**Background**

A regional development agency buys machines by open tender and leases them to small furniture and metalware works. These works spray water-borne paint by hand and stack the dry goods on pallets. The agency wants one robot arm of the palletizing kind for both jobs. Its tool hangs upright everywhere and turns about a vertical axis. Leases end, so each robot moves several times in its life and is set up and serviced by the works' own fitters.

**Goals**

- Carry 10 kg at the tool face.
- Reach 1,900 mm from the waist axis to the tool's axis. At 1,300 mm, cover tool-face heights from 400 to 1,500 mm.
- Swing through 290° at 130°/s or more, raise and reach at 100°/s, and turn the tool at 300°/s through one and a half turns.
- Return to a taught point within ±1 mm.
- Feed a spray gun with atomising air (6 bar), paint (4 bar) and trigger air (6 bar) through 6 mm hoses. Nothing loose may hang over wet work.
- Let the gun come off for cleaning without a hose being undone.
- Stay up when the power fails, and while an arm motor is off for service.
- Run two shifts a day.

**Constraints**

- 120 robots a year.
- Foundations exist: M16 anchors at (±238, ±160) and (±160, ±238) mm from the waist axis, and 12 mm locating pins at (±238, 0).
- Tool face to ISO 9409-1-50-4-M6.
- Supply: 220 V three-phase, 5.2 kW. The cabinet with amplifiers and valves is supplied separately.
- The robot passes in one piece through a doorway 800 mm wide and 2,200 mm high, and works under a 2,400 mm ceiling.
- Mass: 400 kg at most, for the works' hoists.
- The maker is a small machine builder. Tooling that only thousands of pieces would repay is out, and there are few skilled fitters.

The designer's answer:

**Four motions, and what they lift**

An upright tool needs three motions to place it and one to turn it, so four driven axes are enough. The worst static case is the lower arm leaning 60° forward with 10 kg on the tool. I estimate 67 kg acting at the elbow: 67 × 9.81 × 0.866 m = 570 N m at the shoulder. The forearm needs about 315 N m when level. Most of that is 23 kg of wrist and load: 23 × 9.81 × 1.235 m = 279 N m.

**Keeping the gun upright without a motor**

A motor at the wrist could hold the tool level. The load hangs 135 mm ahead of the wrist pivot, so it would need 23 × 9.81 × 0.135 = 30 N m at rest. At the shoulder's peak torque the elbow accelerates at about 1,900 / 67 = 28 m/s², and the need becomes 23 × 38 × 0.135 = 118 N m. That is a large drive in the worst place, and its levelling would depend on power.

Two rods and a bell crank do it by geometry instead. Wrist and bell crank have the same lever, 126 mm forward and 170 mm up, so the upper rod's effective lever never falls below 170 mm. Its force is then 118 / 0.170 = 690 N; I design for 1 kN. The 20 × 16 mm steel tube buckles at π² × 210,000 × 4,637 / 1,235² = 6.3 kN. With the lower arm 60° forward, the lower rod's lever at the bell crank shrinks to 69 mm, so its force rises to 118 / 0.069 = 1.7 kN. Even its thinnest length, a solid 16 mm bar, would carry π² × 210,000 × 3,217 / 1,000² = 6.7 kN. Left- and right-hand threads at the upper rod's ends set the wrist level.

**The forearm's drive stays at the shoulder**

Motor and reducer weigh about 21 kg. At the elbow they would add 21 × 9.81 × 0.866 = 178 N m to the shoulder's load. I put them beside the shoulder, where a 195 mm crank moves the forearm through a rear link. The price is that lower arm and rear link can close on each other, so the controller keeps the elbow between 54° and 139°, and a buffer backs that up.

The links are 1,000 and 1,235 mm. At 60° forward, with the forearm 11° down, the tool axis is 806 + 1,212 + 135 = 2,153 mm from the waist. The highest point of the sweep is about 2,110 mm, at the forearm's tail with the elbow folded and the lower arm 8° forward.

**Fitting two drives through an 800 mm door**

Each arm drive needs a second brake on its reducer input, so that the arm stays up without its motor. That brake ends 247 mm from the mid-plane, and the motors are 195 and 215 mm long. In line behind the brakes they would make 2 × 247 + 195 + 215 = 904 mm, which does not pass the door. I fold the motors inward and drive through toothed belts, 24 to 36 teeth. The shell is then 636 mm wide.

| Axis | Motor | Ratio | Speed | Rated torque | Static need |
|---|---|---|---|---|---|
| Waist | 1.5 kW | 120:1 | 150°/s | 450 N m | friction |
| Lower arm | 2 kW | 151.5:1 | 118°/s | 750 N m | 570 N m |
| Forearm | 1.5 kW | 151.5:1 | 118°/s | 550 N m | 315 N m |
| Tool | 200 W | 50:1 | 360°/s | 20 N m | friction |

At full reach the waist turns an estimated 187 kg m². Its peak of 1,350 N m reaches full speed in 2.62 × 187 / 1,350 = 0.36 s. A 10 kg load 0.2 m off the tool's axis has 0.4 kg m², which 20 N m brings to full speed in 0.13 s.

The three main axes have cycloidal reducers. One minute of arc of play is 0.6 mm at full reach; a planetary gear with three minutes would use nearly all of the ±1 mm band.

The belt pulls 500 N on an overhung pulley, which puts 500 × 58 / 35.5 = 817 N on the outer bearing. The 6205 there should run more than 40,000 h at full speed.

**Staying up, and stopping**

The second brake holds 12 N m × 101 = 1,212 N m at the arm, against 570. Polyurethane buffers meet steel blocks 1° beyond the software limits of both arm drives. At the waist an overrun at full speed and reach brings 640 J. A 30 mm pin of soft S355 takes that by bending about 17° at up to 1.9 kN m, and is then renewed.

**Cast links, folded and welded supports**

A 7 mm aluminium wall weighs 18.9 kg/m², and a 3 mm steel one 23.6 kg/m². Aluminium also lets forks, bosses and ribs come in one piece, so rear link and forearm are cored A356 sand castings. The lower arm is cast in the same way, but in ductile iron. With all main axes at peak torque I estimate 69 MPa at its foot, and A356, with a fatigue limit of 60 to 75 MPa, would leave no real margin. Ductile iron bears about 120 MPa even at a notch. It adds 3.77 dm³ × 4.5 kg/dm³ = 17 kg, which the shoulder's drive can carry: half of it acts at the elbow and makes 8.5 × 9.81 × 0.866 = 72 N m. That is already in the 570 N m, which is below the rated 750. At 120 a year a pattern pays and a pressure die does not. The castings have 1° of draft and finish-bored pivots.

The waist's acceleration twists the lower arm at every swing. An 8 mm cross rib shuts its box at each fork, with a 56 × 80 mm window through which core and cables pass. The turret is ductile iron and carries both reducers on machined cheeks.

The pedestal is folded 5 mm S235 under a 20 mm top plate, with the reducer's seat machined after welding. The shell halves are thermoformed ABS, which asks for draft and a generous radius. Most wrist parts are milled or turned from 6061; the tool flange and the pivot pieces are steel.

**Paint through a turning wrist**

Hoses led round the tool would twist at each turn. These three run unbroken down a standing tube in the hollow motor and reducer, and end at a rotary union in the gun holder. Every wet joint at the wrist lies below motor and gearing, and a leak above the union drains out through weep holes. A stainless manifold leads on to the gun, which comes off with two screws.

The hoses and the tool drive's cables rise through the hollow waist and run inside lower arm and forearm, clamped on each side of shoulder and elbow. At the elbow they pass over the outside of the hub. They are therefore laid with the elbow folded, and gain slack as the arm reaches out.

**Building and servicing it**

The order is pedestal, waist reducer and turret; right drive and lower arm; crank and left drive; forearm, rear link and lower rod; wrist and upper rod; cables and shell. The wrist is built on a bench. A jack screw tensions each belt. Loose 8 mm pins hold the main links while the encoders are zeroed, and two eye bolts lift the robot with the shell halves off.

**Check against the brief**

- 10 kg: met on static torque, 570 against 750 N m, with estimated masses.
- Reach: met, 2,153 against 1,900 mm. Heights at 1,300 mm: met, 147 to 1,711 against 400 to 1,500 mm.
- Swing: met, 330° against 290°. Speeds: met, 150, 118 and 360°/s against 130, 100 and 300. Tool turn: met, 720° against 540°.
- ±1 mm: to be tested. At the waist's peak torque the wrist sways by an estimated 4.3 mm, reckoned with aluminium's stiffness in the lower arm. Iron twists less, but spraying still needs gentler acceleration. The sway must be reckoned with iron, and the controller's limit set by it, before release.
- Media: the union is rated at 10 bar against 6, and the hoses are led inside lower arm and forearm. The pressure left at the gun isn't shown: the drop along 4 mm bores and 3 mm passages must be worked out from the gun's air use, and the supply raised by as much, within the union's 10 bar. Gun removal: met, two screws and no hose.
- Staying up: met, 1,212 against 570 N m.
- Two shifts: to be tested. With all main axes at peak torque I estimate 69 MPa at the lower arm's foot, against about 120 MPa for ductile iron: a margin of 120 / 69 = 1.7. A crack there would drop arm and load, so the foot must pass a load-cycle test before release. The reducers' life is still to be worked out.
- Foundation: met, anchor holes at (±238, ±160) and (±160, ±238), pin holes at (±238, 0) mm. Supply: 220 V is met, but the motors' ratings alone total 5.2 kW. Losses and brakes come on top, so the controller limits the four motors together to 4.1 kW at their shafts. With an assumed efficiency of 85% and 0.12 kW for the brakes, they draw 4.1 / 0.85 + 0.12 = 4.9 kW, and the rest is left for controller and valves. Moves that speed up several axes at once take longer for it. The draw over a working cycle is to be tested; above 5.2 kW, that limit must come down.
- Tool face: the ISO pattern is met, but the standing hose tube ends 6 mm below the face and carries the union. A gripper therefore needs a hollow centre for them, as the gun holder has. This is open until the buyer says whether such grippers will do; if not, the tube must end above the face and the union come off.
- Doorway: met, 636 mm wide and 1,921 mm high with the arm leaned back, against 800 and 2,200. Ceiling: met, 2,110 against 2,400 mm.
- Mass: estimated at 366 kg against 400, to be weighed.

Other trade-offs: the forearm cannot rise above level. Lower arm and hub are reamed together, so a spare comes as a pair. Some stop-dog dowel holes may need a reamer at fitting; with few skilled fitters that can't stay, so dog and turret must be reamed together too. Crank and forearm castings need checking for voids.

design.py (build123d, millimetres) builds the pieces and their assembly, and ends with product, the parts list, where each made piece names the folder of its shop programs. Its other words: bodies: what moves as one, the first standing still; joins: how the copies of a body hold; joints: a tree, each at 0 in the pose drawn; loops: pins that close a linkage; couples: gears, screws, belts and cables; cables: drawn only; order: each copy with the way it comes from, and how far; show: about six seconds of the product at work; stands: false if it is held, hung or bolted down; mounted: what a wall, door or bench holds; yearly: how many are made in a year; spec: the ratings, loads, sizes and flows of such a product; drives: what moves each axis; tools: tool points with their payload; unit: two parts of one bought reducer or screw; tolerances: datums, sizes and fits that matter, by piece. Part 1 of 5:

FILE: design.py
"""Four-axis spraying and handling robot with a parallelogram arm and a level wrist."""

from functools import cache
from math import acos, asin, atan2, copysign, cos, degrees, dist, pi, radians, sin, sqrt, tan
from typing import NamedTuple

from build123d import *


def polar(r, angle, about=(0, 0)):
    return (about[0] + r * cos(radians(angle)), about[1] + r * sin(radians(angle)))


def ring(r, count, start=0, about=(0, 0)):
    return [polar(r, start + k * 360 / count, about) for k in range(count)]


def corners(x, y, about=(0, 0)):
    return [(about[0] + i * x, about[1] + j * y) for i, j in ((1, 1), (-1, 1), (-1, -1), (1, -1))]


# ---------------------------------------------------------------- Sizes
# The arm is laid out in side view: X to the rear, Y up, Z out to the robot's left.

# Linkage
SHOULDER = (60, 910)
LOWER_ARM, FOREARM, TAIL = 1000, 1235, 195
ARM_ANGLE, FOREARM_ANGLE, TAIL_RISE = 69, 10, 6.5
CRANK_ANGLE = FOREARM_ANGLE + TAIL_RISE
REAR_LEVER = (130, 5)
FRONT_LEVER = (-126, 170)
ELBOW = polar(LOWER_ARM, ARM_ANGLE, SHOULDER)
WRIST = polar(-FOREARM, FOREARM_ANGLE, ELBOW)
CRANK_PIN, TAIL_PIN = polar(TAIL, CRANK_ANGLE, SHOULDER), polar(TAIL, CRANK_ANGLE, ELBOW)
ANCHOR, REAR_PIN = [(x + REAR_LEVER[0], y + REAR_LEVER[1]) for x, y in (SHOULDER, ELBOW)]
FRONT_PIN, WRIST_PIN = [(x + FRONT_LEVER[0], y + FRONT_LEVER[1]) for x, y in (ELBOW, WRIST)]

WAIST_RANGE = (-165, 165)
ARM_RANGE = (55 - ARM_ANGLE, 150 - ARM_ANGLE)  # 35 degrees back to 60 forward
CRANK_RANGE = (-FOREARM_ANGLE, 70 - FOREARM_ANGLE)  # level to 70 degrees down; the upper rod clears the forearm's ridge through the buffers' whole stroke, 7 degrees beyond either
TOOL_RANGE = (-360, 360)
ELBOW_LIMITS = (54, 139)  # the angle inside the elbow; lower arm and rear link would meet 7 degrees beyond either
OVERRUN = 1  # from a software limit to its buffer
MASTER_PIN, MASTER_POSE = 8, (90, 20)  # loose pins hold the links while the encoders are zeroed: lower arm upright, with its rod clear of the crank's pin, forearm 20 down

# Gearing
WAIST_REDUCTION, ARM_REDUCTION, TOOL_REDUCTION = 36.75, 101, 50
MODULE, PINION_TEETH, GEAR_TEETH, BACKLASH = 2, 30, 98, 0.1
MOTOR_OFFSET = MODULE * (PINION_TEETH + GEAR_TEETH) / 2
BELT_PITCH, BELT_WIDTH, BELT_BACK, PITCH_LINE = 8, 20, 2.2, 0.686  # HTD 840-8M-20
MOTOR_TEETH, INPUT_TEETH, BELT_CENTRES, BELT_ANGLE = 24, 36, 299.6, -36

# Pedestal
PEDESTAL, PEDESTAL_CORNER, PEDESTAL_HEIGHT = 550, 65, 380
PEDESTAL_WALL, PEDESTAL_BEND = 5, 20
TOP_PLATE, TOP_LIP = 20, 11
TOP = PEDESTAL_HEIGHT + TOP_PLATE
FLOOR_FLANGE, FLOOR_OPENING, ANCHOR_SQUARE, ANCHOR_PITCH, FLOOR_PIN = 12, 420, 476, 320, 12
HATCH, HATCH_HEIGHT, HATCH_LAP, CONNECTOR_PLATE = (300, 220), 180, 22, 5
GASKET, GASKET_SPACER = 3, (5.3, 10, 2)  # the spacers let the screws squeeze the foam by a third
SOCKETS, UNIONS, BOARD_AT, EARTH_AT = [(-70, 45), (-70, -45)], [(x, 70) for x in (30, 70, 110)], (75, -40), (0, -85)
BOARD, BOARD_PITCH, BOARD_THICKNESS, STANDOFF = (90, 64), (80, 54), 1.6, 12
CELL_AT, CELL_PEGS = (-26, 14), [(2.75, 6), (49.25, -6)]  # AA holder
BATTERY_PLUGS = [(x, -22) for x in range(-24, 25, 16)]  # one for each encoder
BASE_CLAMP, BASE_EARTH, WAIST_MASTER = (-140, 85), (-60, 150), (106, -106)  # in the top plate
NECK_R, NECK_STEP, COLLAR_R, NECK_HEIGHT, COLLAR_WALL = 230, 40, 200, 74, 7
NECK_LUGS, NECK_LUG = ring(180, 4, 45), (12, 8)  # inside the collar, to screw the casting down while it is faced: radius and height

# Waist drive
WAIST_SEAT = TOP - 1
WAIST_PILOT_R, WAIST_FLANGE_R, WAIST_FLANGE, WAIST_OUTPUT_R, WAIST_HEIGHT = 108, 125, 30, 88, 51
WAIST_CASE_BOLTS, WAIST_OUTPUT_BOLTS, WAIST_DOWEL = ring(116.5, 12, 15), ring(68, 8, 22.5), (68, 0)
WAIST_FACE = WAIST_SEAT + WAIST_HEIGHT
CASE_HEIGHT, CASE_FLOOR, CASE_R, CASE_NOSE, CHAMBER_R = 63, 30, 136, (200, 92), 109
CASE_RECESS, RECESS_MARGIN = 1, 2  # the gear case bears on a milled seat under the top plate, from which the reducer's seat is measured
CASE_TOP = PEDESTAL_HEIGHT + CASE_RECESS
CASE_BASE = CASE_TOP - CASE_HEIGHT
GEAR_BEARING, GEAR_FLOAT, SLEEVE_LIP = (80, 100, 10), 1, (85, 10)  # the 6816 is pressed on the reducer's input; its outer ring slides in the case, with end play
CASE_BOLTS = [polar(123, a) for a in (60, 120, 180, 240, 300)] + [(150, 79), (150, -79)]
CASE_DOWELS = ring(123, 2, 90)
GEAR_TOP, GEAR_FACE, GEAR_WEB, GEAR_BORE, GEAR_BOLTS = 368, 15, 8, 86, ring(51, 6)
SLEEVE_R, SLEEVE_BORE_R, SLEEVE_LENGTH, SLEEVE_FLANGE = 32.5, 28.5, 138, (51, 5)
SLEEVE_LEAD = (2, 5.5)  # a cone of 20 degrees to DIN 3760: the sleeve enters its seal from the lip's side, which faces up to the grease
SLEEVE_BOLTS, SLEEVE_SEAL, SLEEVE_GROOVE, WAIST_OUTLET = ring(44, 4, 45), (70, 2.5), (3.3, 1.9), (-68, 0)

# Waist stop. The pin's sleeve takes a jog. An overrun at full speed and reach (640 J) bends the ductile pin by about 17 degrees,
# at 1.9 kN m and 55 kN at most, which dog, dowels and top plate bear; the pin is then renewed through the shell's floor
STOP_AT, STOP_PIN, STOP_COLLAR, STOP_SPIGOT, STOP_SLEEVE = (-160, 0), (30, 72), (62, 10), (25, 16), 58  # diameters and heights
DOG_ENDS, DOG_BASE, DOG_TONGUE, DOG_FILLET = (140, 184), (112, 14), (18, 40), 5.5  # widths and heights
DOG_BOLTS, DOG_DOWELS, STOP_DOWEL = [(171, 43), (171, -43)], [(171, 24), (171, -24)], (12, 30)

# Servo motors with a 130 flange
MOTOR_SQUARE, MOTOR_FLANGE, MOTOR_SPIGOT, MOTOR_BOLTS = 130, 14, 110, ring(72.5, 4, 45)
MOTOR_SHAFT, SHAFT_COLLAR, SHAFT_LENGTH, HUB_END = 22, 8, 50, 51
STATOR_15, STATOR_20, BRAKE, ENCODER = 125, 145, 42, 28
MOTOR_SEAL, MOTOR_GROOVE = (115, 3), (4, 2.4)  # O-ring under the waist's gear case
KEY, KEY_AT, INPUT_KEY, INPUT_KEY_AT = (6, 6, 25), 34, (6, 6, 22), 277
BRAKE_KEY, BRAKE_KEY_AT, BRAKE_KEYWAY = (8, 5, 18), 237.5, (3.1, 2)  # DIN 6885-3: depths in shaft and hub
WASHER, PLUG_WASHER, PORT = (32, 4), (8.2, 11.9, 1), (8, 1, 8)  # port: thread, pitch and length of a taper plug
PLATE_WASHER, STOP_WASHER = (8.4, 23, 4), (13, 35, 5)  # DIN 6340

# Turret and arm drives, with Z stations from the arm's middle plane
DECK, DECK_TOP, DECK_ENDS, RAILS, RAIL_WIDTH = 490, 516, (-135, 197), (-119, 173), 32
DECK_CLAMPS, DECK_RELIEF, DECK_EARTH = [(RAILS[0], 0), (132, 0)], 5, (RAILS[0], 50)
BOSS_R, CUP_R, CUP_FLOOR, BOSS_RECESS = 100, 82, 476, 4
CHEEK_IN, CHEEK_OUT, CHEEK_LOBE, CHEEK_PAD = 140, 164, 20, (772, 3)  # pad: its lower edge and its height
CROWN = (-20, 1059)  # a cheek's flat top, on which the casting stands while the waist's faces are cut: front end, height
LIFT_AT = 10  # the eye bolts in the crowns stand over the centre of mass, with the lower arm upright and the elbow folded
CHEEK_TOOLING, DECK_TOOLING = [(x, 540) for x in (-104, 175)] + [(x, 700) for x in (-78, 190)], [(x, z) for x in range(-70, 131, 50) for z in (-116, 116)]
CHEEK_WINDOW = [(-62, 560, 20), (148, 560, 20), (150, 758, 20), (-30, 758, 20)]
HUB_FLANGE, HUB_R, OUTPUT_FACE, OUTPUT_R, OUTPUT_PILOT, OUTPUT_BOLTS = 116, 74, 134, 80, 62, ring(62.5, 8, 22.5)
REDUCER_PILOT_R, REDUCER_R, REDUCER_FLANGE, REDUCER_RING = 95, 111, 22, (102, 16)
COVER_AT = CHEEK_OUT + REDUCER_FLANGE
COVER_RIM, COVER_PAD, COVER_ROOM, COVER_SEAL, COVER_BEARINGS = 28, 54, 19, 20.5, 28
PLATE_AT, MOTOR_PLATE, PLATE_SLIDE, PLATE_REAR, PLATE_HALF = COVER_AT + COVER_PAD, 12, 4, -68, 86
PLATE_BOLTS, PLATE_POST, PLATE_POST_D = corners(30, 70), (178, 0), 30  # the screws stand outside belt and guard; the post props the motor's end
JACK, JACK_AT, JACK_BOLTS = (14, 44, 12), -79, [(0, 14), (0, -14)]  # the block of the screw that tensions the belt
INPUT_BRAKE, BRAKE_BOLTS, LEAD_SLOT, BRAKE_LEAD = (94, 19), ring(42, 3, 60), (112, 12), (7, 16)  # the lead's hole: diameter, and height over the brake's foot
# The brake stands between the input's bearings: a 6005 in the cover locates the shaft, and a 6205 floats in a cap next to the pulley.
INPUT_BEARING, PULLEY_BEARING, INPUT_SEAL, SEAL_LEAD = (25, 47, 12), (25, 52, 15), (32, 42, 7), (1.5, 4)  # the seal's land has a cone of 20 degrees to DIN 3760
BRAKE_HUB_AT = COVER_AT + COVER_BEARINGS + INPUT_BEARING[2]
BRAKE_AT = BRAKE_HUB_AT + 2
PULLEY_BEARING_AT = BRAKE_AT + INPUT_BRAKE[1] + 1
BEARING_CAP, CAP_FLANGE, CAP_BOSS, BEARING_CAP_BOLTS = (96, 104, 26), (128, 6), (72, 34), ring(58, 4, 45)  # bore, outside and height; diameters and heights
COVER_PORTS, COVER_PORT_AT, OUTLET_AT, GREASE_WAY = (90, -90), 20, 100, 6  # grease goes in at the cover's lower port, through the gears, and out at the hub
BELT_AT = 38  # from the motor's face
GUARD, GUARD_ENDS, GUARD_HALF, GUARD_POST, GUARD_POSTS = 2, (-60, 340), 55, 50, [(130, 0), (226, 0)]
FOOT_PILOT, FOOT_NECK, FOOT_RING, FOOT_DOWEL = 40, 52, ring(33, 10), (16, 40)
PILOT_BEARING, PILOT_BEARING_AT, CRANK_NECK = (60, 95, 18), 62, 35  # its bore passes the crank's key
FOOT_DOWELS, FOOT_BOLTS = FOOT_RING[::5], FOOT_RING[1:5] + FOOT_RING[6:]
CRANK_STOP, ARM_STOP, STOP_R = 225, 180, 122  # where a stop yoke points, from its link; radius of its buffers
MASTER_R, ARM_MASTER = 122, -20  # where the mastering pins enter crank and lower arm
YOKE, YOKE_WING, YOKE_FINGER, YOKE_SPREAD, YOKE_ROOT = 42, (92, 15), (24, 148), 45, 88
YOKE_PIN = (12, 50)  # hardened, as are all dowels that carry a stop's load: an overrun puts 43 kN on it, and it shears at about 100 kN
BUFFER_D, BUFFERS, BUFFER_STUD = 50, (25, 50), 10  # at half their length they have taken 190 J (axis 3 brings 120) and 380 J (axis 2 brings 280)
BLOCK, BLOCK_AT, BLOCK_SCREW, BLOCK_DOWEL = (48, 36, 47), 124, 6, -14  # what a buffer strikes: size, radius, and its two holes from there
CRANK_BORE, CRANK_HALF, CRANK_HUB_R, CRANK_EYE_R, CRANK_WEB, CRANK_LUG, CRANK_SLIT = 50, 32, 50, 41, 12, (72, 30), 4
CRANK_KEY, CRANK_CLAMP = (14, 9, 50), [(-54, -15), (-54, 15)]
# Elbow stop: two horns of the crank meet a buffer in the lower arm's foot; it takes 200 J in 12 mm, before the links touch
STOP_BAR_AT, STOP_BAR, ELBOW_BUFFER = 130, 28, (72, 50)
HORN, HORN_PAD, HORN_LAP, HORN_BACK, HORN_SADDLE, CRANK_BELLY = (92, 148), 16, 18, 34, (40, 74), 28

# Shell: its creases are given at their centres, and the skin lies CREASE outside them
CREASE, SHELL_WALL, SHELL_DRAFT = 12, 4, 3
BELT_TOP, BELT_KNEE, SHELL_BOTTOM = 821, 640, 499
NOSE_SLOPES, BACK_LEAN = (45.5, 40), 5.3
RIM = (220, -390, -210, 1270, 436, (2000, 190, 100))  # Z; nose, knee, top, back; corner radii
SIDE = (306, -254, -55, 1177, 372, (1800, 120, 48))
SKIRT = (-286, 368, 264)  # front and rear corner of the bottom, and its Z
BANDS, BANDS_AT, BAND_PITCH, BAND_WIDTH, BAND_DEPTH, BAND_FLANK = 4, 662, 46, 38, 4, 8
SEAM, SEAM_GAP, SLOT, ROD_SLOT, ROD_SLOT_FROM = 130, 2, 146, 186, (-155, 1202)
SIDE_VENTS, SIDE_VENT, SIDE_VENT_AT, SIDE_VENT_PITCH, SIDE_VENT_SLANT = 3, (196, 18), (28, 538), 31, 0.14
PANEL, PANEL_FOOT, REAR_SILL, LEDGE, SILL_NOTCH = 3, (-248, 328), 1061, 25, (176, 16)
FRONT_SILL, FRONT_LEDGE, BRACE_BOLTS = BELT_TOP + 6, 32, [(-62, 720), (-62, 756)]
FRONT_VENTS, FRONT_VENT, FRONT_VENT_PITCH = 4, (112, 12), 25
FLOOR, FLOOR_ENDS, FLOOR_HALF = 4, (-280, 360), 262
FLOOR_BOLTS = [(x, z) for x in RAILS for z in (-110, 110)]
SHELL_FEET, PANEL_BOLTS = [(-265, 247), (344, 247)], [(x, z) for x in (-264, 343) for z in (-80, 80)]
SHELL_WASHER = (6.4, 18, 1.6)  # ISO 7093
STAY, STAY_BEND, STAY_BOLTS, STAY_TOP, STAY_SCREWS, LEDGE_SCREW = 5, 8, [polar(138, a, SHOULDER) for a in (42, 80)], (195, 285), 205, 108
STAY_ARCH = (112, 1036, 20)  # between a stay's screws, over the lower arm's mastering pin

# Lower arm and rear link
FORK_IN, FORK_OUT, FORK_BOSS, LINK_WAIST, LINK_WALL, LINK_EDGE = 70, 80, 82, 64, 7, 4
ARM_R, ARM_STEPS, ARM_CROTCH, FOOT_EAR, FOOT_IN = 60, (170, 230, 635, 730), (170, 880, 830), 66, 58  # crotch: foot, front, rear
ARM_RIB, CROTCH_FILLETS = 8, (10, 3)  # a cross rib shuts the lower arm's box at each fork, so that it stays square when the waist twists it; fillets at both links' lower and upper forks
EAR_RIB, EAR_RIB_FROM, EAR_RIB_HIGH, EAR_RIB_BLEND = 10, 45, 32, 25  # the front and rear walls run out as ribs along the right ear, which carries axis 2
RIB_WINDOW, RIB_WINDOWS, WINDOW_EDGE = (56, 80), [(14, -18), (-6, -21)], 2  # for the cables, in line with their clamps: width and length, places at foot and elbow
REAR_R, REAR_STEPS, REAR_CROTCH, REAR_END = 67, (290, 380, 750, 795), (250, 765, 870), 988
REAR_RIB = 8  # a cross rib along the upper crotch holds the flanks where they step out; the core runs through its window
REAR_RELIEF, REAR_KNEE = 20, 450  # the link narrows toward its foot, to clear the rear panel when the arm leans back
EAR_HOLLOW = [(220, -38), (244, -58)]  # the lower ears are hollowed where they pass the panel's sill while the buffers stop the arm
ARM_CLAMPS, ARM_EARTH = [(110, 28), (800, 0)], (75, 35)

# Forearm
TIP_R, TAIL_R, TAIL_DROP, PEAK, TIP_HALF, ROOT_HALF, HUB_FACE = 44, 63, 5, (24, 148), 30, 64, 66
TAPER = (-1190, -70)
FOREARM_WALL, TIP_SLOT, TIP_SLOT_END, CABLE_WINDOW = 7, 13, 55, (48, 116, 36)  # the tip passes a plug, and its edge stays clear of the cables
FOREARM_TOOLING = (51, 47, 37.5)  # how far from elbow, tail and wrist the casting is screwed down, behind the forks' ears
FOREARM_CLAMP, FOREARM_EARTH, HAND_HOLE, HAND_HOLE_AT, HAND_LAP, HAND_COVER = (-170, 50), (-290, -24), (120, 76), (-270, 40), 20, 3

# Castings and fits
DRAFT, CAST_FILLET = 1, 3
TIGHT, SNUG, SLIDING, PILOT_PLAY = 0.04, 0.02, 0.02, 0.14  # seats of a taper roller's cup (P7), a ball bearing (N7), a floating one (H7) and a reducer's pilot
DOWEL_OVER, DOWEL_GRIP = 0.01, 0.02  # a hardened dowel is ground to m6, and the hole that keeps it is reamed undersize
PILOT_FLOAT = 0.8  # the left reducer is centred by the pilot bearing, not by its cheek, and is screwed tight where it has settled

# Pivots: bearing bore, outside, width and station; sleeve; seal width
ELBOW_PIVOT, LINK_PIVOT, WRIST_PIVOT = (40, 68, 19, 36, 50, 8), (30, 55, 17, 39, 40, 7), (20, 42, 12, 16, 26, 0)
LINK_CAP, ELBOW_CAP, WRIST_CAP, ELBOW_CAP_BOLTS = (70, 8), (104, 10), (64, 4), ring(40, 6)
CAP_FLOOR, CAP_RECESS = 3, (19, 4)  # a link cap's screw is sunk, so that the lower rod passes over it
LINK_CAP_BOLTS, CAP_FLOAT = ring(27.5, 4, 45), 0.5  # the right cap is screwed to its ear and locates the link; the left one stands off and takes up the tolerances
SHIM, ELBOW_SHIM, LINK_SHIM, WRIST_SHIM = 1, (28, 40), (20, 28), (14, 20)  # picked to set the preload; the screw clamps cap, shim and shaft solid

# Bell crank and rods
BELL_AT, BELL_PLATE, BELL_HUB_R, BELL_SPIGOT, BELL_CAP, BELL_BOLTS = 120, 20, 54, 62, (100, 13), ring(37, 6, 33)
FRONT_EYE_R, REAR_EYE_R = 22, 28
BELL_WINDOW = [(-92, 152, 6), (-76, 86, 150), (-52, 46), (-20, 0), (30, -8), (104, -5, 8), (110, 27, 8)]
BELL_BEARINGS, BELL_BEARING, BELL_BARREL_R = (88, 121), (25, 52, 15), 47
ROD_PLANE, POST_D, PIN_D, BALL, ROD_END, NUT = 102, 32, 12, 16, 50, 6
LOWER_TUBE, UPPER_TUBE, ROD_BORE, ROD_PLUG, ROD_START, ROD_TAIL = 22, 20, 16, 14, 62, 330

# Wrist, from its pivot: X to the rear, Y to the right, Z up
WRIST_FRONT, WRIST_REAR, WRIST_HALF, WRIST_TOP, WRIST_EDGE = -205, -62, 60, 147, 4
TRUNNION, WRIST_SLOT, TOOL_X = -66, (-179, -90, -8), -135
WRIST_ROOM, WRIST_COVER, WRIST_LAP = (-195, -78, 2, 137), 3, 5
CLEVIS_FLANGE, CLEVIS_EARS, CLEVIS_R, CLEVIS_BOLTS = 8, (33, 42), 40, ring(51, 6)
BRACKET_Z, BRACKET_SIZE, BRACKET_EAR, BRACKET_BOSS, BRACKET_BOLTS = 122, (112, 36), 12, 4, (-44, 44)
BODY_HALF, BODY_BASE, BODY_POCKET, BODY_WINDOW = (44, 47), -152, (64, 98), (22, 28)
TRUNNION_BOLTS, WRIST_SOCKETS, SOCKET_EAR, WRIST_EARTH = ring(24, 4, 45), [(-182, 62), (-159, 62)], (26, 13, 3), (-104, 112)
WRIST_CLAMP, P_CLIP = (-99, 78), (13, 8, 15)  # bore, height of the eye, and from there to its screw
CABLE_HEIGHT, GROMMET, COLLAR, MOTOR_WAY = 22, (22, 30, 35), 2, 44  # over the wrist's shaft; bore, body and collar, which the clevis traps
# The three hoses pass unbroken through a standing tube in the hollow of axis 4. Every wet joint lies under the flange, in the gun holder, and drains outward
HOSE, HOSE_TUBE, HOLLOW, TUBE_SEAL = 6, (14, 16, 236), 18, (24, 5)
HOSE_LOOP = (48, 60, 85)  # the hoses' slack over the tube, which lets the union be drawn 40 down to bare its fittings: width, direction, height of its middle
TUBE_BRACKET, TUBE_BRACKET_AT, TUBE_FOOT, TUBE_BOLTS = (24, 20), 8, (54, 8), (-21, 21)  # width and height; width and thickness
SWIVEL, SWIVEL_NOSE, SWIVEL_BOLTS = (34, 34), (24, 10), ring(12.5, 3)  # the rotary union: its housing turns with the gun, and the tube holds its spindle
COUPLING, COUPLING_GRIP, WEEP = (24, 32, 46), 10, 4  # neck, cup and length; the holes that drain cup and holder
ADAPTER, WAVE_D, WAVE_PILOT_R, WAVE_FLANGE, WAVE_HEIGHT, WAVE_BOLTS = 10, 96, 30, 20, 24, ring(41, 8, 22.5)
SMALL_MOTOR_BOLTS, WAVE_OUTPUT_BOLTS = ring(35, 4, 45), [polar(23, a) for a in (90, 180, 270)]
FLANGE_D, FLANGE, FLANGE_RECESS, FLANGE_BOLTS, FLANGE_DOWEL = 63, 13, 31.5, ring(25, 4, 45), (25, 0)  # ISO 9409-1-50-4-M6
WAVE_RECESS, WAVE_RECESS_PLAY = 24, 0.1  # the flange's spigot has play in the reducer's output, so that it goes in together with the dowel
FLANGE_DOWEL_PROUD = 5.5  # pressed into the flange on the bench, it stops short of the floors of its holes in output and gun holder
TOOL_MASTER = (4, 7, 90, 22.5)  # a two-pin gauge lines up holes in the rims of adapter and flange: diameter, depth, their angles
FLANGE_AT = BODY_BASE - ADAPTER - WAVE_HEIGHT - FLANGE
HOLDER_D, HOLDER_ROUND, HOLDER_BLOCK, HOLDER_NECK, HOLDER_LENGTH, HOLDER_RIM = 72, 22, (76, 58, 42), (62, 52), 78, 3
MANIFOLD, MANIFOLD_WEB, MANIFOLD_BOLTS = (62, 38, 13), 3.5, [(24, 9), (-24, -9)]  # the wedge between holder and gun; its height in the middle, and under a screw's head
GUN_TILT, GUN, GUN_BOLTS = 8, (72, 34, 39), [(-24, 9), (24, -9)]  # one screw on each side of the needle; with these out, the gun comes off and no hose is touched
GUN_PORTS, PASSAGE, FITTING = ring(6, 3, 60), 3, (10, 14)  # atomising air, paint and trigger air
PORT_SEAL, PORT_SEAT = (4, 1.5), (7.2, 1.2)  # an O-ring round each passage, above and below the manifold

# Standard parts: coarse pitch, clearance hole, cap head, counterbore
PITCH = {3: 0.5, 4: 0.7, 5: 0.8, 6: 1, 8: 1.25, 10: 1.5, 12: 1.75, 16: 2}
CLEAR = {3: 3.4, 4: 4.5, 5: 5.5, 6: 6.6, 8: 9, 10: 11, 12: 13.5, 16: 17.5}
CAP_HEAD = {3: 5.5, 4: 7, 5: 8.5, 6: 10, 8: 13, 10: 16, 12: 18, 16: 24}
BUTTON_HEAD, HEX_HEAD = {4: 7.6, 5: 9.5, 6: 10.5, 8: 14, 10: 17.5}, {6: (10, 4)}
SINK = {4: 8, 5: 10, 6: 11, 8: 14.5, 10: 17.5, 12: 20}
CLINCH = {5: (6.4, 8.7, 2), 6: (8.75, 11, 4)}


# ---------------------------------------------------------------- Features
UP, DOWN, PLUS_X, MINUS_X, PLUS_Y, MINUS_Y = (0, 0, 1), (0, 0, -1), (1, 0, 0), (-1, 0, 0), (0, 1, 0), (0, -1, 0)
UNDER = (Align.CENTER, Align.CENTER, Align.MAX)


class Holes(NamedTuple):
    """Like holes: their mouths, the way that these face, diameter and depth."""

    at: list
    out: tuple
    d: float
    depth: float
    kind: str = "drill"  # drill, tap, ream, spot (a spot face), or seat: flat-bottomed, with a lead-in
    blind: bool = False
    sink: float = 0  # depth of a counterbore
    head: float = 0  # its diameter
    fine: float = 0  # a thread's pitch, if it is not coarse
    jig: bool = False  # a jig's drill has a point of 118 degrees, not 140, and its reamer goes right down

    @property
    def pitch(self):
        return self.fine or PITCH[self.d]

    def places(self, lift=0):
        return [Plane(Vector(p) + Vector(self.out) * (lift - self.sink), z_dir=self.out).location for p in self.at]


def on(points, z):
    return [(x, y, z) for x, y in points]


def clearance(at, out, m, depth, sink=0):
    return Holes(at, out, CLEAR[m], depth, sink=sink, head=SINK[m] if sink else 0)


def tapped(at, out, m, depth, blind=True):
    return Holes(at, out, m, depth, "tap", blind)


def reamed(at, out, d, depth, blind=False, jig=False):
    return Holes(at, out, d, depth, "ream", blind, jig=jig)


def seat(at, out, d, depth):
    return Holes(at, out, d, depth, "seat")


def port(at, out, depth, blind=True):
    return Holes(at, out, PORT[0], depth, "tap", blind, fine=PORT[1])


def radial(r, angle, z):
    """The mouth of a hole in a rim, and the way that it faces."""
    return [(*polar(r, angle), z)], (*polar(1, angle), 0)


def tap_drill(m, pitch=0):
    return round(m - (pitch or PITCH[m]) + 0.01, 1)


def rounded(points, closed=True):
    """A wire through (x, y), or (x, y, radius) where the corner is rounded."""
    spots, ends, edges = [Vector(p[0], p[1]) for p in points], [], []
    for k, p in enumerate(points):
        if len(p) < 3:
            ends.append((spots[k], None, spots[k]))
            continue
        a, b = (spots[k - 1] - spots[k]).normalized(), (spots[(k + 1) % len(spots)] - spots[k]).normalized()
        half = radians(a.get_angle(b)) / 2
        ends.append((spots[k] + a * (p[2] / tan(half)), spots[k] + (a + b).normalized() * (p[2] / sin(half) - p[2]), spots[k] + b * (p[2] / tan(half))))
    for k, (a, middle, b) in enumerate(ends):
        if middle is not None:
            edges.append(Edge.make_three_point_arc(a, middle, b))
        if (closed or k < len(ends) - 1) and (ends[(k + 1) % len(ends)][0] - b).length > 1e-6:
            edges.append(Edge.make_line(b, ends[(k + 1) % len(ends)][0]))
    return Wire(edges)


def shape(points):
    face = Face(rounded(points))
    return face if face.normal_at().Z > 0 else -face


def oblong(x0, x1, y0, y1, r=0):
    return shape([(x, y, r)[: 3 if r else 2] for x, y in ((x0, y0), (x1, y0), (x1, y1), (x0, y1))])


def disc(r, at=(0, 0)):
    return Face(Wire.make_circle(r, Plane((*at, 0))))


def wrapped(*circles):
    """The face inside a band drawn anticlockwise round circles (x, y, radius)."""
    ways = [degrees(atan2(b[1] - a[1], b[0] - a[0]) - acos((a[2] - b[2]) / dist(a[:2], b[:2]))) for a, b in zip(circles, circles[1:] + circles[:1])]
    edges = []
    for k, (c, after) in enumerate(zip(circles, circles[1:] + circles[:1])):
        turn = (ways[k] - ways[k - 1]) % 360
        if c[2]:
            edges.append(Edge.make_three_point_arc(*(polar(c[2], ways[k - 1] + f * turn, c) for f in (0, 0.5, 1))))
        edges.append(Edge.make_line(polar(c[2], ways[k], c), polar(after[2], ways[k], after)))
    return Face(Wire(edges))


def prism(face, z0, z1, plane=Plane.XY, mode=Mode.ADD, taper=0):
    """Extrudes a face from z0 to z1 along the plane's normal."""
    return extrude(face.moved(plane.offset(z0).location), abs(z1 - z0), plane.z_dir * (1 if z1 > z0 else -1), taper=taper, mode=mode)


def drafted(face, half, mode=Mode.ADD):
    """Extrudes a face both ways from a casting's parting, with draft."""
    halves = Solid.extrude_taper(face, (0, 0, half), DRAFT)
    add(halves + halves.mirror(Plane.XY), mode=mode)


def inside_corners(part):
    normals = {}
    for face in part.faces():
        for edge in face.edges():
            normals.setdefault(edge, []).append(face.normal_at(edge @ 0.5))
    return [edge for edge, n in normals.items() if len(n) == 2 and n[0].get_angle(n[1]) > 30 and part.is_inside(edge @ 0.5 + (n[0] - n[1]) * 0.2)]


def chamfered(profile):
    """The corners of a turned profile (radius, z), where a third number breaks the corner by so much."""
    points = []
    for k, p in enumerate(profile):
        ends = (profile[k - 1], profile[(k + 1) % len(profile)]) if len(p) > 2 else ()
        points += [tuple(u + (v - u) * p[2] / dist(p[:2], q[:2]) for u, v in zip(p[:2], q)) for q in ends] or [p]
    return points


def spun(profile):
    return Solid.revolve(Face(Wire.make_polygon([(r, 0, z) for r, z in chamfered(profile)])), 360, Axis.Z)


def turn(profile, mode=Mode.ADD):
    """Revolves a profile (radius, z) about Z."""
    revolve(Face(Wire.make_polygon([(r, 0, z) for r, z in chamfered(profile)])), Axis.Z, mode=mode)


def drill(*sets):
    """Cuts sets of holes; a blind one runs on past its thread or reamed length, and ends in the drill's point."""
    for h in sets:
        r, mouth = h.d / 2, [(h.head / 2, 0), (h.head / 2, -h.sink), (h.d / 2, -h.sink)] if h.sink else [(h.d / 2, 0)]
        if h.kind == "seat":
            mouth = [(r + 0.8, 0), (r, -0.8)]
        floor = [(0, -h.depth)]
        if h.blind:
            core, end = (tap_drill(h.d, h.pitch) / 2, h.depth + 3 * h.pitch) if h.kind == "tap" else (r - 0.1 * (not h.jig), h.depth + 1.5)
            floor = [(core, -h.depth), (core, -end), (0, -end - core * tan(radians(31 if h.jig else 20)))]
        cutter = spun([(0, 1), (mouth[0][0], 1), *mouth, (r, -h.depth), *floor])
        add([cutter.moved(place) for place in h.places(h.sink)], mode=Mode.SUBTRACT)


def strip(path, thickness, radius):
    """The section of a bent sheet: the path is one face, and the metal lies to its left."""
    ways = [(Vector(b) - Vector(a)).normalized() for a, b in zip(path, path[1:])]
    near, far = [], []
    for p, a, b in zip(path, ways[:1] + ways, ways + ways[-1:]):
        left, bend = (Vector(-a.Y, a.X) + Vector(-b.Y, b.X)) / (1 + a.dot(b)), a.cross(b).Z
        radii = () if abs(bend) < 1e-9 else (radius + thickness, radius)[:: 1 if bend > 0 else -1]
        near.append((*p, *radii[:1]))
        far.append((p[0] + left.X * thickness, p[1] + left.Y * thickness, *radii[1:]))
    return shape(near + far[::-1])


def gear_outline(teeth):
    """Involute teeth of 20 degrees, the first on +X."""
    pitch_r = MODULE * teeth / 2
    base_r, root_r, involute = pitch_r * cos(radians(20)), pitch_r - 1.25 * MODULE, lambda a: tan(a) - a
    half = lambda r: degrees((pi * MODULE - BACKLASH) / 4 / pitch_r + involute(radians(20)) - involute(acos(base_r / r)))
    flank = [(r, half(r)) for r in (max(base_r, root_r + 0.35 * MODULE) + 0.1, pitch_r, pitch_r + MODULE)]
    edges, step = [], 360 / teeth
    for k in range(teeth):
        up, down = [polar(r, k * step - a) for r, a in flank], [polar(r, k * step + a) for r, a in flank[::-1]]
        gap = [down[-1], polar(root_r, (k + 0.5) * step), polar(flank[0][0], (k + 1) * step - flank[0][1])]
        edges += [Edge.make_three_point_arc(*up), Edge.make_line(up[-1], down[0]), Edge.make_three_point_arc(*down), Edge.make_three_point_arc(*gap)]
    return Face(Wire(edges))


def keyway_outline(width, length, z):
    return wrapped((0, z - (length - width) / 2, width / 2), (0, z + (length - width) / 2, width / 2))


def keyway(width, length, floor, z, mode=Mode.SUBTRACT, height=20):
    """A round-ended slot along Z on the +X side of a shaft, or the key that lies in it."""
    prism(keyway_outline(width, length, z), floor, floor + height, Plane.YZ, mode)


def turned(profile, *holes):
    with BuildPart() as piece:
        turn(profile)
        drill(*holes)
    return piece.part


def tube(bore, outside, z0, z1, edge=()):
    return [(bore / 2, z0), (outside / 2, z0, *edge), (outside / 2, z1, *edge), (bore / 2, z1)]


def stud(m, z, length):
    """The profile of a thread that stands on a shoulder at z, with its relief and lead."""
    root, relief = m / 2 - 0.75 * PITCH[m], 2 * PITCH[m]
    return [(root, z), (root, z + relief), (m / 2, z + relief + m / 2 - root), (m / 2, z + length, m / 2 - root), (0, z + length)]


# ---------------------------------------------------------------- Pedestal and waist
def octagon(width, radius):
    """The pedestal's plan at another width, its corner faces kept parallel."""
    a, b = width / 2, PEDESTAL / 2 - PEDESTAL_CORNER + (width - PEDESTAL) / 2 * tan(radians(22.5))
    return [(x, y, radius) for x, y in ((a, -b), (a, b), (b, a), (-b, a), (-a, b), (-a, -b), (-b, -a), (b, -a))]


WALL_CORNERS = [p[:2] for p in octagon(PEDESTAL, 0)]
WALL_SEAM = (PEDESTAL - PEDESTAL_CORNER) / 2
WALL_PATH = [(WALL_SEAM, WALL_SEAM), *WALL_CORNERS[2:6], (-WALL_SEAM, -WALL_SEAM)]
HATCH_BOLTS = [(i * (HATCH[0] + HATCH_LAP) / 2, j * (HATCH[1] + HATCH_LAP) / 2) for i in (-1, 0, 1) for j in (-1, 0, 1) if i or j]
HATCH_HOLES = tapped([(x, PEDESTAL / 2, HATCH_HEIGHT + z) for x, z in HATCH_BOLTS], PLUS_Y, 5, PEDESTAL_WALL, False)


def make_pedestal_wall():
    with BuildPart() as wall:
        prism(strip(WALL_PATH, PEDESTAL_WALL, PEDESTAL_BEND), 0, PEDESTAL_HEIGHT)
    return wall.part


def make_hatch_wall(holes=(HATCH_HOLES,)):
    with BuildPart() as wall:
        add(make_pedestal_wall())
        prism(oblong(-HATCH[0] / 2, HATCH[0] / 2, HATCH_HEIGHT - HATCH[1] / 2, HATCH_HEIGHT + HATCH[1] / 2, 20), 0, -PEDESTAL, Plane.XZ, Mode.SUBTRACT)
        drill(*holes)
    return wall.part


FLOOR_PINS = reamed(on(ring(ANCHOR_SQUARE / 2, 2), FLOOR_FLANGE), UP, FLOOR_PIN, FLOOR_FLANGE)  # two pins in the foundation bring the robot back to its place


def make_floor_flange(holes=(FLOOR_PINS,)):
    with BuildPart() as flange:
        prism(shape(octagon(PEDESTAL - 2 * PEDESTAL_WALL - 0.2, PEDESTAL_BEND)), 0, FLOOR_FLANGE)
        prism(oblong(*[-FLOOR_OPENING / 2, FLOOR_OPENING / 2] * 2, 30), 0, FLOOR_FLANGE, mode=Mode.SUBTRACT)
        anchors = corners(ANCHOR_SQUARE / 2, ANCHOR_PITCH / 2) + corners(ANCHOR_PITCH / 2, ANCHOR_SQUARE / 2)
        drill(Holes(on(anchors, FLOOR_FLANGE), UP, 18, FLOOR_FLANGE), *holes)  # for M16 anchors
    return flange.part


NECK_BOLTS = ring(214, 4, 45)
TOP_PLATE_HOLES = {
    "reducer seat": Holes([(0, 0, TOP_PLATE)], UP, 2 * WAIST_FLANGE_R + 4, TOP - WAIST_SEAT),
    "reducer pilot": seat([(0, 0, WAIST_SEAT - PEDESTAL_HEIGHT)], UP, 2 * WAIST_PILOT_R + PILOT_PLAY, WAIST_SEAT - PEDESTAL_HEIGHT),
    "reducer screws": tapped(on(WAIST_CASE_BOLTS, TOP_PLATE), UP, 10, TOP_PLATE, False),
    "gear case screws": tapped(on(CASE_BOLTS, TOP_PLATE), UP, 8, TOP_PLATE, False),
    "gear case dowels": reamed(on(CASE_DOWELS, TOP_PLATE), UP, 8, TOP_PLATE),
    "mastering pin": reamed([(*WAIST_MASTER, TOP_PLATE)], UP, MASTER_PIN, TOP_PLATE),
    "stop pin": reamed([(*STOP_AT, TOP_PLATE)], UP, STOP_SPIGOT[0], TOP_PLATE),
    "neck screws": clearance(on(NECK_BOLTS, TOP_PLATE), UP, 8, TOP_PLATE),
    "cable clamp": clearance([(*BASE_CLAMP, TOP_PLATE)], UP, 6, TOP_PLATE),
    "earth": tapped([(*BASE_EARTH, 0)], DOWN, 5, 11),
}


def top_plate_outline():
    return shape(octagon(PEDESTAL + 2 * TOP_LIP, PEDESTAL_BEND + TOP_LIP))


def make_top_plate():
    with BuildPart() as plate:
        prism(top_plate_outline(), 0, TOP_PLATE)
        prism(gear_case_outline(RECESS_MARGIN), 0, CASE_RECESS, mode=Mode.SUBTRACT)
        drill(*TOP_PLATE_HOLES.values())
    return plate.part


SOCKET_CUT, SOCKET_BOLTS = (86, 35), corners(51.5, 16)  # bulkhead housing of size 16 B
CONNECTOR_HOLES = {
    "socket screws": tapped(on([(x + u, y + v) for x, y in SOCKETS for u, v in SOCKET_BOLTS], CONNECTOR_PLATE), UP, 4, CONNECTOR_PLATE, False),
    "earth screw": tapped([(*EARTH_AT, CONNECTOR_PLATE)], UP, 5, CONNECTOR_PLATE, False),
    "standoffs": Holes(on(corners(BOARD_PITCH[0] / 2, BOARD_PITCH[1] / 2, BOARD_AT), CONNECTOR_PLATE), UP, 4.2, CONNECTOR_PLATE),
}


def make_connector_plate(holes=tuple(CONNECTOR_HOLES.values())):
    with BuildPart() as plate:
        with BuildSketch():
            RectangleRounded(HATCH[0] + 2 * HATCH_LAP, HATCH[1] + 2 * HATCH_LAP, 10)
            with Locations(SOCKETS):
                RectangleRounded(*SOCKET_CUT, 3, mode=Mode.SUBTRACT)
            with Locations(UNIONS):
                Circle(7.25, mode=Mode.SUBTRACT)
            with Locations(HATCH_BOLTS):
                Circle(CLEAR[5] / 2, mode=Mode.SUBTRACT)
        extrude(amount=CONNECTOR_PLATE)
        drill(*holes)
    return plate.part


def make_hatch_gasket():
    with BuildPart() as gasket:
        with BuildSketch():
            RectangleRounded(HATCH[0] + 2 * HATCH_LAP, HATCH[1] + 2 * HATCH_LAP, 10)
            RectangleRounded(*HATCH, 20, mode=Mode.SUBTRACT)
            with Locations(HATCH_BOLTS):
                Circle(GASKET_SPACER[1] / 2, mode=Mode.SUBTRACT)
        extrude(amount=GASKET)
    return gasket.part


def make_battery_board():
    with BuildPart() as board:
        with BuildSketch():
            Rectangle(*BOARD)
            with GridLocations(*BOARD_PITCH, 2, 2):
                Circle(1.6, mode=Mode.SUBTRACT)
            with Locations([(CELL_AT[0] + x, CELL_AT[1] + y) for x, y in CELL_PEGS]):
                Circle(1.32, mode=Mode.SUBTRACT)
        extrude(amount=BOARD_THICKNESS)
    return board.part


NECK_HOLES, NECK_TOOLING = tapped(on(NECK_BOLTS, 0), DOWN, 8, 18), clearance(on(NECK_LUGS, NECK_STEP + NECK_LUG[1] / 2), UP, 8, NECK_LUG[1])


def neck_ring_casting(stock=0):
    inner, lean = COLLAR_R - COLLAR_WALL, tan(radians(1.5))
    with BuildPart() as neck:
        turn([(inner + 0.15 * (NECK_STEP + stock), -stock), (NECK_R - (NECK_STEP + stock) * tan(radians(DRAFT)), -stock), (NECK_R, NECK_STEP), (COLLAR_R + 3, NECK_STEP), (COLLAR_R, NECK_STEP + 3),
              (COLLAR_R - (NECK_HEIGHT - NECK_STEP) * lean, NECK_HEIGHT, 1.5), (inner + (NECK_HEIGHT - NECK_STEP) * lean, NECK_HEIGHT, 1.5), (inner, NECK_STEP)])
        with Locations((0, 0, NECK_STEP)):
            for lug, bolt in zip(NECK_LUGS, NECK_BOLTS):
                drafted((wrapped((*lug, NECK_LUG[0]), (*bolt, NECK_LUG[0])) & disc(COLLAR_R - 2)).face(), NECK_LUG[1] / 2)
    return neck.part


def make_neck_ring():
    with BuildPart() as neck:
        add(neck_ring_casting())
        drill(NECK_HOLES, NECK_TOOLING)
    return neck.part


GROOVE_R, BEARING_FLOOR = sum(MOTOR_SEAL) / 2, CASE_FLOOR - GEAR_BEARING[2] - GEAR_FLOAT
SEAL_FLOOR = BEARING_FLOOR - SLEEVE_LIP[1] - 1
CASE_HOLES = {
    "gear bearing": seat([(0, 0, CASE_FLOOR)], UP, GEAR_BEARING[1] + SLIDING, CASE_FLOOR - BEARING_FLOOR),
    "sleeve seal": seat([(0, 0, BEARING_FLOOR)], UP, SLEEVE_LIP[0], BEARING_FLOOR - SEAL_FLOOR),
    "sleeve": Holes([(0, 0, SEAL_FLOOR)], UP, 72, SEAL_FLOOR),
    "motor spigot": Holes([(MOTOR_OFFSET, 0, CASE_HEIGHT)], UP, MOTOR_SPIGOT, CASE_HEIGHT),
    "dowels": reamed(on(CASE_DOWELS, CASE_HEIGHT), UP, 8, 12, True),
    "case screws": clearance(on(CASE_BOLTS, 0), DOWN, 8, CASE_HEIGHT, 16),
    "motor screws": tapped([(x + MOTOR_OFFSET, y, 0) for x, y in MOTOR_BOLTS], DOWN, 8, 18),
    "grease plugs": tapped(on([(-60, 60), (-60, -60)], 0), DOWN, 8, CASE_FLOOR, False),
}


def gear_case_outline(margin=0):
    x, y = CASE_NOSE
    return wrapped((0, 0, CASE_R + margin), (x - 25, 25 - y, 25 + margin), (x - 25, y - 25, 25 + margin))


def make_gear_case():  # its top face, the reducer's flange and the screws through the top plate take liquid sealant
    with BuildPart() as case:
        prism(gear_case_outline(), 0, CASE_HEIGHT)
        prism(disc(CHAMBER_R), CASE_FLOOR, CASE_HEIGHT, mode=Mode.SUBTRACT)
        prism(disc(GROOVE_R + MOTOR_GROOVE[0] / 2, (MOTOR_OFFSET, 0)) - disc(GROOVE_R - MOTOR_GROOVE[0] / 2, (MOTOR_OFFSET, 0)), 0, MOTOR_GROOVE[1], mode=Mode.SUBTRACT)
        drill(*CASE_HOLES.values())
    return case.part

GEAR_TIP, PINION_TIP = MODULE * (GEAR_TEETH + 2) / 2, MODULE * (PINION_TEETH + 2) / 2
WAIST_GEAR = [(GEAR_BORE / 2, GEAR_FACE - GEAR_WEB), (80, GEAR_FACE - GEAR_WEB), (84, 0), (GEAR_TIP, 0), (GEAR_TIP, GEAR_FACE), (GEAR_BORE / 2, GEAR_FACE, 0.5)]
GEAR_HOLES = clearance(on(GEAR_BOLTS, GEAR_FACE), UP, 6, GEAR_FACE)
PINION_LENGTH, PINION_FACE = HUB_END - SHAFT_COLLAR, GEAR_FACE + 3
PINION = [(MOTOR_SHAFT / 2, 0, 0.5), (19, 0, 1), (19, PINION_LENGTH - PINION_FACE), (PINION_TIP, PINION_LENGTH - PINION_FACE), (PINION_TIP, PINION_LENGTH), (MOTOR_SHAFT / 2, PINION_LENGTH)]
HUB_KEYWAY = MOTOR_SHAFT / 2 + 2.8  # DIN 6885


def make_waist_gear():
    with BuildPart() as gear:
        turn(WAIST_GEAR)
        prism(gear_outline(GEAR_TEETH), 0, GEAR_FACE, mode=Mode.INTERSECT)
        drill(GEAR_HOLES)
    return gear.part


def make_waist_pinion():
    with BuildPart() as pinion:
        turn(PINION)
        prism(gear_outline(PINION_TEETH), 0, PINION_LENGTH, mode=Mode.INTERSECT)
        prism(oblong(0, HUB_KEYWAY, -KEY[0] / 2, KEY[0] / 2), 0, PINION_LENGTH, mode=Mode.SUBTRACT)
    return pinion.part


CABLE_SLEEVE = [(SLEEVE_BORE_R, 0, 1), (SLEEVE_R - SLEEVE_LEAD[0], 0), (SLEEVE_R, SLEEVE_LEAD[1]), (SLEEVE_R, SLEEVE_LENGTH - SLEEVE_FLANGE[1]),
                (SLEEVE_FLANGE[0] - 0.03, SLEEVE_LENGTH - SLEEVE_FLANGE[1], 0.5), (SLEEVE_FLANGE[0] - 0.03, SLEEVE_LENGTH), (SLEEVE_BORE_R, SLEEVE_LENGTH, 2)]
SLEEVE_HOLES = clearance(on(SLEEVE_BOLTS, SLEEVE_LENGTH), UP, 5, SLEEVE_FLANGE[1])
STOP_PIN_PROFILE = [(0, -STOP_SPIGOT[1]), (STOP_SPIGOT[0] / 2 - 0.02, -STOP_SPIGOT[1], 1), (STOP_SPIGOT[0] / 2 - 0.02, 0), (STOP_COLLAR[0] / 2, 0, 0.5), (STOP_COLLAR[0] / 2, STOP_COLLAR[1], 0.5),
                    (STOP_PIN[0] / 2, STOP_COLLAR[1], 2), (STOP_PIN[0] / 2, STOP_PIN[1], 1.5), (0, STOP_PIN[1])]
STOP_PIN_HOLE = tapped([(0, 0, -STOP_SPIGOT[1])], DOWN, 12, 19)
DOG_HOLES = tapped(on(DOG_BOLTS, 0), UP, 12, DOG_BASE[1], False), reamed(on(DOG_DOWELS, 0), UP, STOP_DOWEL[0] - DOWEL_GRIP, DOG_BASE[1])


def make_cable_sleeve():
    return turned(CABLE_SLEEVE, SLEEVE_HOLES)


def make_stop_pin():
    return turned(STOP_PIN_PROFILE, STOP_PIN_HOLE)


def make_end_washer():
    return turned(tube(CLEAR[8], WASHER[0], 0, WASHER[1]))


def dog_outline():
    (width, base), (tongue, height) = DOG_BASE, DOG_TONGUE
    side = [(width / 2, 0), (width / 2, -base), (tongue / 2, -base, DOG_FILLET), (tongue / 2, -height, 3)]
    return shape([*side, *((-p[0], *p[1:]) for p in side[::-1])])


def make_stop_dog():  # its tongue meets the pin's sleeve at 166 degrees either way
    with BuildPart() as dog:
        prism(dog_outline(), *DOG_ENDS, Plane.YZ)
        drill(*DOG_HOLES)
    return dog.part


# ---------------------------------------------------------------- Turret and arm drives
def stop_blocks(finger, limits, buffer):
    """Where the two blocks stand that a yoke's buffers meet just beyond the limits."""
    beside = (YOKE_FINGER[0] + BLOCK[1]) / 2 + buffer
    return [Pos(*SHOULDER) * Rot(0, 0, finger + limit + s * OVERRUN) * Pos(BLOCK_AT, s * beside) for s, limit in zip((-1, 1), limits)]


def in_blocks(blocks, x):
    return [tuple((block * Pos(x, 0)).position)[:2] for block in blocks]


def waist_holes(points, y):
    """Points of the waist's plan in the turret's side view."""
    return [(x, y, -v) for x, v in points]


CRANK_BLOCKS, ARM_BLOCKS = stop_blocks(CRANK_ANGLE + CRANK_STOP, CRANK_RANGE, BUFFERS[0]), stop_blocks(ARM_ANGLE + ARM_STOP, ARM_RANGE, BUFFERS[1])
CHEEK, BOSS_BASE, ANCHOR_D = CHEEK_OUT - CHEEK_IN, WAIST_FACE - BOSS_RECESS, 24
CHEEK_HOLES = [
    {
        "reducer pilot": seat([(*SHOULDER, s * CHEEK_OUT)], (0, 0, s), 2 * REDUCER_PILOT_R + play, CHEEK),
        "reducer screws": tapped(on(ring(*REDUCER_RING, 11.25 + BELT_ANGLE, SHOULDER), s * CHEEK_OUT), (0, 0, s), 8, CHEEK, False),
        "stay screws": tapped(on(STAY_BOLTS, s * CHEEK_OUT), (0, 0, s), 8, CHEEK, False),
        "brace screws": tapped(on(BRACE_BOLTS, s * CHEEK_OUT), (0, 0, s), 8, CHEEK, False),
        "post screw": tapped([(*polar(PLATE_POST[0], BELT_ANGLE, SHOULDER), s * CHEEK_OUT)], (0, 0, s), 8, CHEEK, False),
        "block screws": clearance(on(in_blocks(blocks, BLOCK_SCREW), s * CHEEK_OUT), (0, 0, s), 16, CHEEK),
        "block dowels": reamed(on(in_blocks(blocks, BLOCK_DOWEL), s * CHEEK_OUT), (0, 0, s), STOP_DOWEL[0], CHEEK),
        "mastering pin": reamed([(*polar(MASTER_R, master, SHOULDER), s * CHEEK_OUT)], (0, 0, s), MASTER_PIN, CHEEK),
    }
    for s, play, blocks, master in ((1, PILOT_FLOAT, CRANK_BLOCKS, MASTER_POSE[1] + TAIL_RISE), (-1, PILOT_PLAY, ARM_BLOCKS, MASTER_POSE[0] + ARM_MASTER))
]
CHEEK_HOLES[0]["rod anchor"] = reamed([(*ANCHOR, CHEEK_OUT)], UP, ANCHOR_D, CHEEK)
DECK_HOLES = {
    "output recess": seat([(0, BOSS_BASE, 0)], MINUS_Y, 2 * WAIST_OUTPUT_R + PILOT_PLAY, BOSS_RECESS),
    "cable way": seat([(0, WAIST_FACE, 0)], MINUS_Y, 2 * SLEEVE_FLANGE[0] - 2, CUP_FLOOR - WAIST_FACE),
    "output screws": clearance(waist_holes(WAIST_OUTPUT_BOLTS, WAIST_FACE), MINUS_Y, 12, CUP_FLOOR - WAIST_FACE),
    "output dowel": reamed(waist_holes([WAIST_DOWEL], WAIST_FACE), MINUS_Y, 10, 14, True),
    "floor screws": tapped([(x, DECK, z) for x, z in FLOOR_BOLTS], MINUS_Y, 8, 14),
    "dog screws": clearance(waist_holes(DOG_BOLTS, DECK), MINUS_Y, 12, DECK_TOP - DECK),
    "dog dowels": reamed(waist_holes(DOG_DOWELS, DECK), MINUS_Y, STOP_DOWEL[0], DECK_TOP - DECK),
    "cable clamps": clearance(waist_holes(DECK_CLAMPS, DECK), MINUS_Y, 6, DECK_TOP - DECK),
    "mastering pin": reamed(waist_holes([WAIST_MASTER], DECK), MINUS_Y, MASTER_PIN, DECK_TOP - DECK),
}
TOP_HOLES = {
    "earth": tapped(waist_holes([DECK_EARTH], DECK_TOP), PLUS_Y, 5, 11),
    "grease outlet": port(waist_holes([WAIST_OUTLET], CUP_FLOOR), PLUS_Y, CUP_FLOOR - WAIST_FACE, False),  # above the waist's gears; the joint under it takes liquid sealant
    "eye bolts": tapped([(LIFT_AT, CROWN[1], s * (CHEEK_IN + CHEEK / 2)) for s in (1, -1)], PLUS_Y, 12, 24),
}
SPOT_FACES = Holes(waist_holes(WAIST_OUTPUT_BOLTS, CUP_FLOOR), PLUS_Y, SINK[12], 2, "spot")

TOOLING_HOLES = [clearance(on(CHEEK_TOOLING, CHEEK_OUT * s), (0, 0, s), 8, CHEEK) for s in (1, -1)] + [clearance([(x, DECK, z) for x, z in DECK_TOOLING], MINUS_Y, 8, DECK_TOP - DECK)]


def turret_outline():
    x0, x1 = DECK_ENDS
    fore, aft = in_blocks(ARM_BLOCKS, BLOCK_SCREW)
    cheek = wrapped((x0 + 6, DECK + 1, 6), (x1 - 6, DECK + 1, 6), (*aft, CHEEK_LOBE), (*STAY_BOLTS[0], 18), (*STAY_BOLTS[1], 18), (CROWN[0], STAY_BOLTS[1][1], 18), (*fore, CHEEK_LOBE))
    front, rear = RAILS[0] + RAIL_WIDTH / 2, RAILS[1] - RAIL_WIDTH / 2
    return (cheek - shape([(front - 9, DECK - 12), (front + 6, DECK + DECK_RELIEF, 8), (rear - 6, DECK + DECK_RELIEF, 8), (rear + 9, DECK - 12)])).face()


@cache
def turret_block(stock=0):
    """The turret's outside, before its core and machining."""
    with BuildPart() as block:
        drafted(turret_outline(), CHEEK_OUT + stock)
        base, root = BOSS_BASE - 2 * stock, DECK + 8
        revolve(shape([(0, base), (BOSS_R, base), (BOSS_R, root, 7), (BOSS_R + 10, root), (BOSS_R + 10, DECK_TOP - 4), (0, DECK_TOP - 4)]), Axis.Y)
        for s in (1, -1):
            step, low = s * (CHEEK_OUT - CHEEK_PAD[1]), CHEEK_PAD[0] - 3
            prism(shape([(400, step), (low, step, 5), (low + 10, step + s * 10), (400, step + s * 10)]), -300, 300, Plane.YZ, Mode.SUBTRACT)
            prism(shape(CHEEK_WINDOW), s * (CHEEK_OUT + stock), s * CHEEK_IN, mode=Mode.SUBTRACT, taper=2)
    return block.part


@cache
def turret_room():
    """What the core leaves open: between the cheeks, and the cup over the waist."""
    with BuildPart() as room:
        prism(oblong(-CHEEK_IN, CHEEK_IN, DECK_TOP, 1200, 10), -300, 300, Plane.ZY)
        with Locations(Plane.XZ.rotated((180, 0, 0))):
            add(spun([(0, CUP_FLOOR), (CUP_R, CUP_FLOOR, 3), (CUP_R + 2, DECK_TOP + 1), (0, DECK_TOP + 1)]))
    return room.part


def make_turret():
    with BuildPart() as turret:
        add(turret_block())
        add(turret_room(), mode=Mode.SUBTRACT)
        prism(oblong(-300, 300, -300, 300) - disc(BOSS_R), -DECK, -BOSS_BASE, Plane.XZ, Mode.SUBTRACT)
        split(bisect_by=Plane.XZ.offset(-CROWN[1]))
        drill(*CHEEK_HOLES[0].values(), *CHEEK_HOLES[1].values(), *DECK_HOLES.values(), *TOOLING_HOLES, SPOT_FACES, *TOP_HOLES.values())
    return turret.part


COVER_WELL, CAP_CEILING = BRAKE_AT - COVER_AT, PULLEY_BEARING_AT - BRAKE_AT
REDUCER_COVER = [(REDUCER_PILOT_R, 0, 1), (REDUCER_R, 0, 1), (REDUCER_R, COVER_RIM, 1), (90, COVER_RIM), (90, COVER_PAD, 1), (CAP_FLANGE[0] / 2, COVER_PAD, 0.5), (CAP_FLANGE[0] / 2, COVER_WELL),
                 (INPUT_BEARING[1] / 2, COVER_WELL, 0.5), (INPUT_BEARING[1] / 2, COVER_BEARINGS), (INPUT_SEAL[1] / 2, COVER_BEARINGS, 0.5), (INPUT_SEAL[1] / 2, COVER_SEAL),
                 (18, COVER_SEAL), (18, COVER_ROOM), (REDUCER_PILOT_R, COVER_ROOM, 1)]
COVER_HOLES = {
    "reducer screws": clearance(on(ring(*REDUCER_RING, 11.25), COVER_RIM), UP, 8, COVER_RIM),
    "plate screws": tapped(on(PLATE_BOLTS, COVER_PAD), UP, 8, 17),  # blind, so that the grease stays in while the belt is set
    "jack screws": tapped(on([(JACK_AT + x, y) for x, y in JACK_BOLTS], COVER_PAD), UP, 6, 15),
    "brake screws": tapped(on(BRAKE_BOLTS, COVER_WELL), UP, 4, 12),
    "cap screws": tapped(on(BEARING_CAP_BOLTS, COVER_WELL), UP, 5, 12),
}
CAP_SEAT_R = (PULLEY_BEARING[1] + SLIDING) / 2
BEARING_CAP_PROFILE = [(BEARING_CAP[0] / 2, 0, 0.5), (CAP_FLANGE[0] / 2 - 0.01, 0, 0.5), (CAP_FLANGE[0] / 2 - 0.01, CAP_FLANGE[1], 0.5), (BEARING_CAP[1] / 2, CAP_FLANGE[1]), (BEARING_CAP[1] / 2, BEARING_CAP[2], 2),
                       (CAP_BOSS[0] / 2, BEARING_CAP[2]), (CAP_BOSS[0] / 2, CAP_BOSS[1], 1), (CAP_SEAT_R, CAP_BOSS[1], 0.5), (CAP_SEAT_R, CAP_CEILING), (BEARING_CAP[0] / 2, CAP_CEILING)]
BEARING_CAP_HOLES = {
    "screws": clearance(on(BEARING_CAP_BOLTS, CAP_FLANGE[1]), UP, 5, CAP_FLANGE[1]),
    "brake's lead": Holes(*radial(BEARING_CAP[1] / 2, 0, BRAKE_LEAD[1]), BRAKE_LEAD[0], 5),
}
COVER_PORT_HOLES = [port(*radial(REDUCER_R, angle, COVER_PORT_AT), 18) for angle in COVER_PORTS]
PLATE_HOLES = tapped([(x + BELT_CENTRES, y, MOTOR_PLATE) for x, y in MOTOR_BOLTS], UP, 8, MOTOR_PLATE, False), tapped(on(GUARD_POSTS, MOTOR_PLATE), UP, 6, MOTOR_PLATE, False)
JACK_HOLES = clearance(on(JACK_BOLTS, JACK[2]), UP, 6, JACK[2]), tapped([(-JACK[0] / 2, 0, JACK[2] / 2)], MINUS_X, 6, JACK[0], False)
PLATE_POST_PROFILE = tube(CLEAR[8], PLATE_POST_D, 0, PLATE_AT - CHEEK_OUT, (1,))


def make_reducer_cover():
    return turned(REDUCER_COVER, *COVER_HOLES.values(), *COVER_PORT_HOLES)


def make_bearing_cap():  # centred by its flange in the cover's well
    return turned(BEARING_CAP_PROFILE, *BEARING_CAP_HOLES.values())
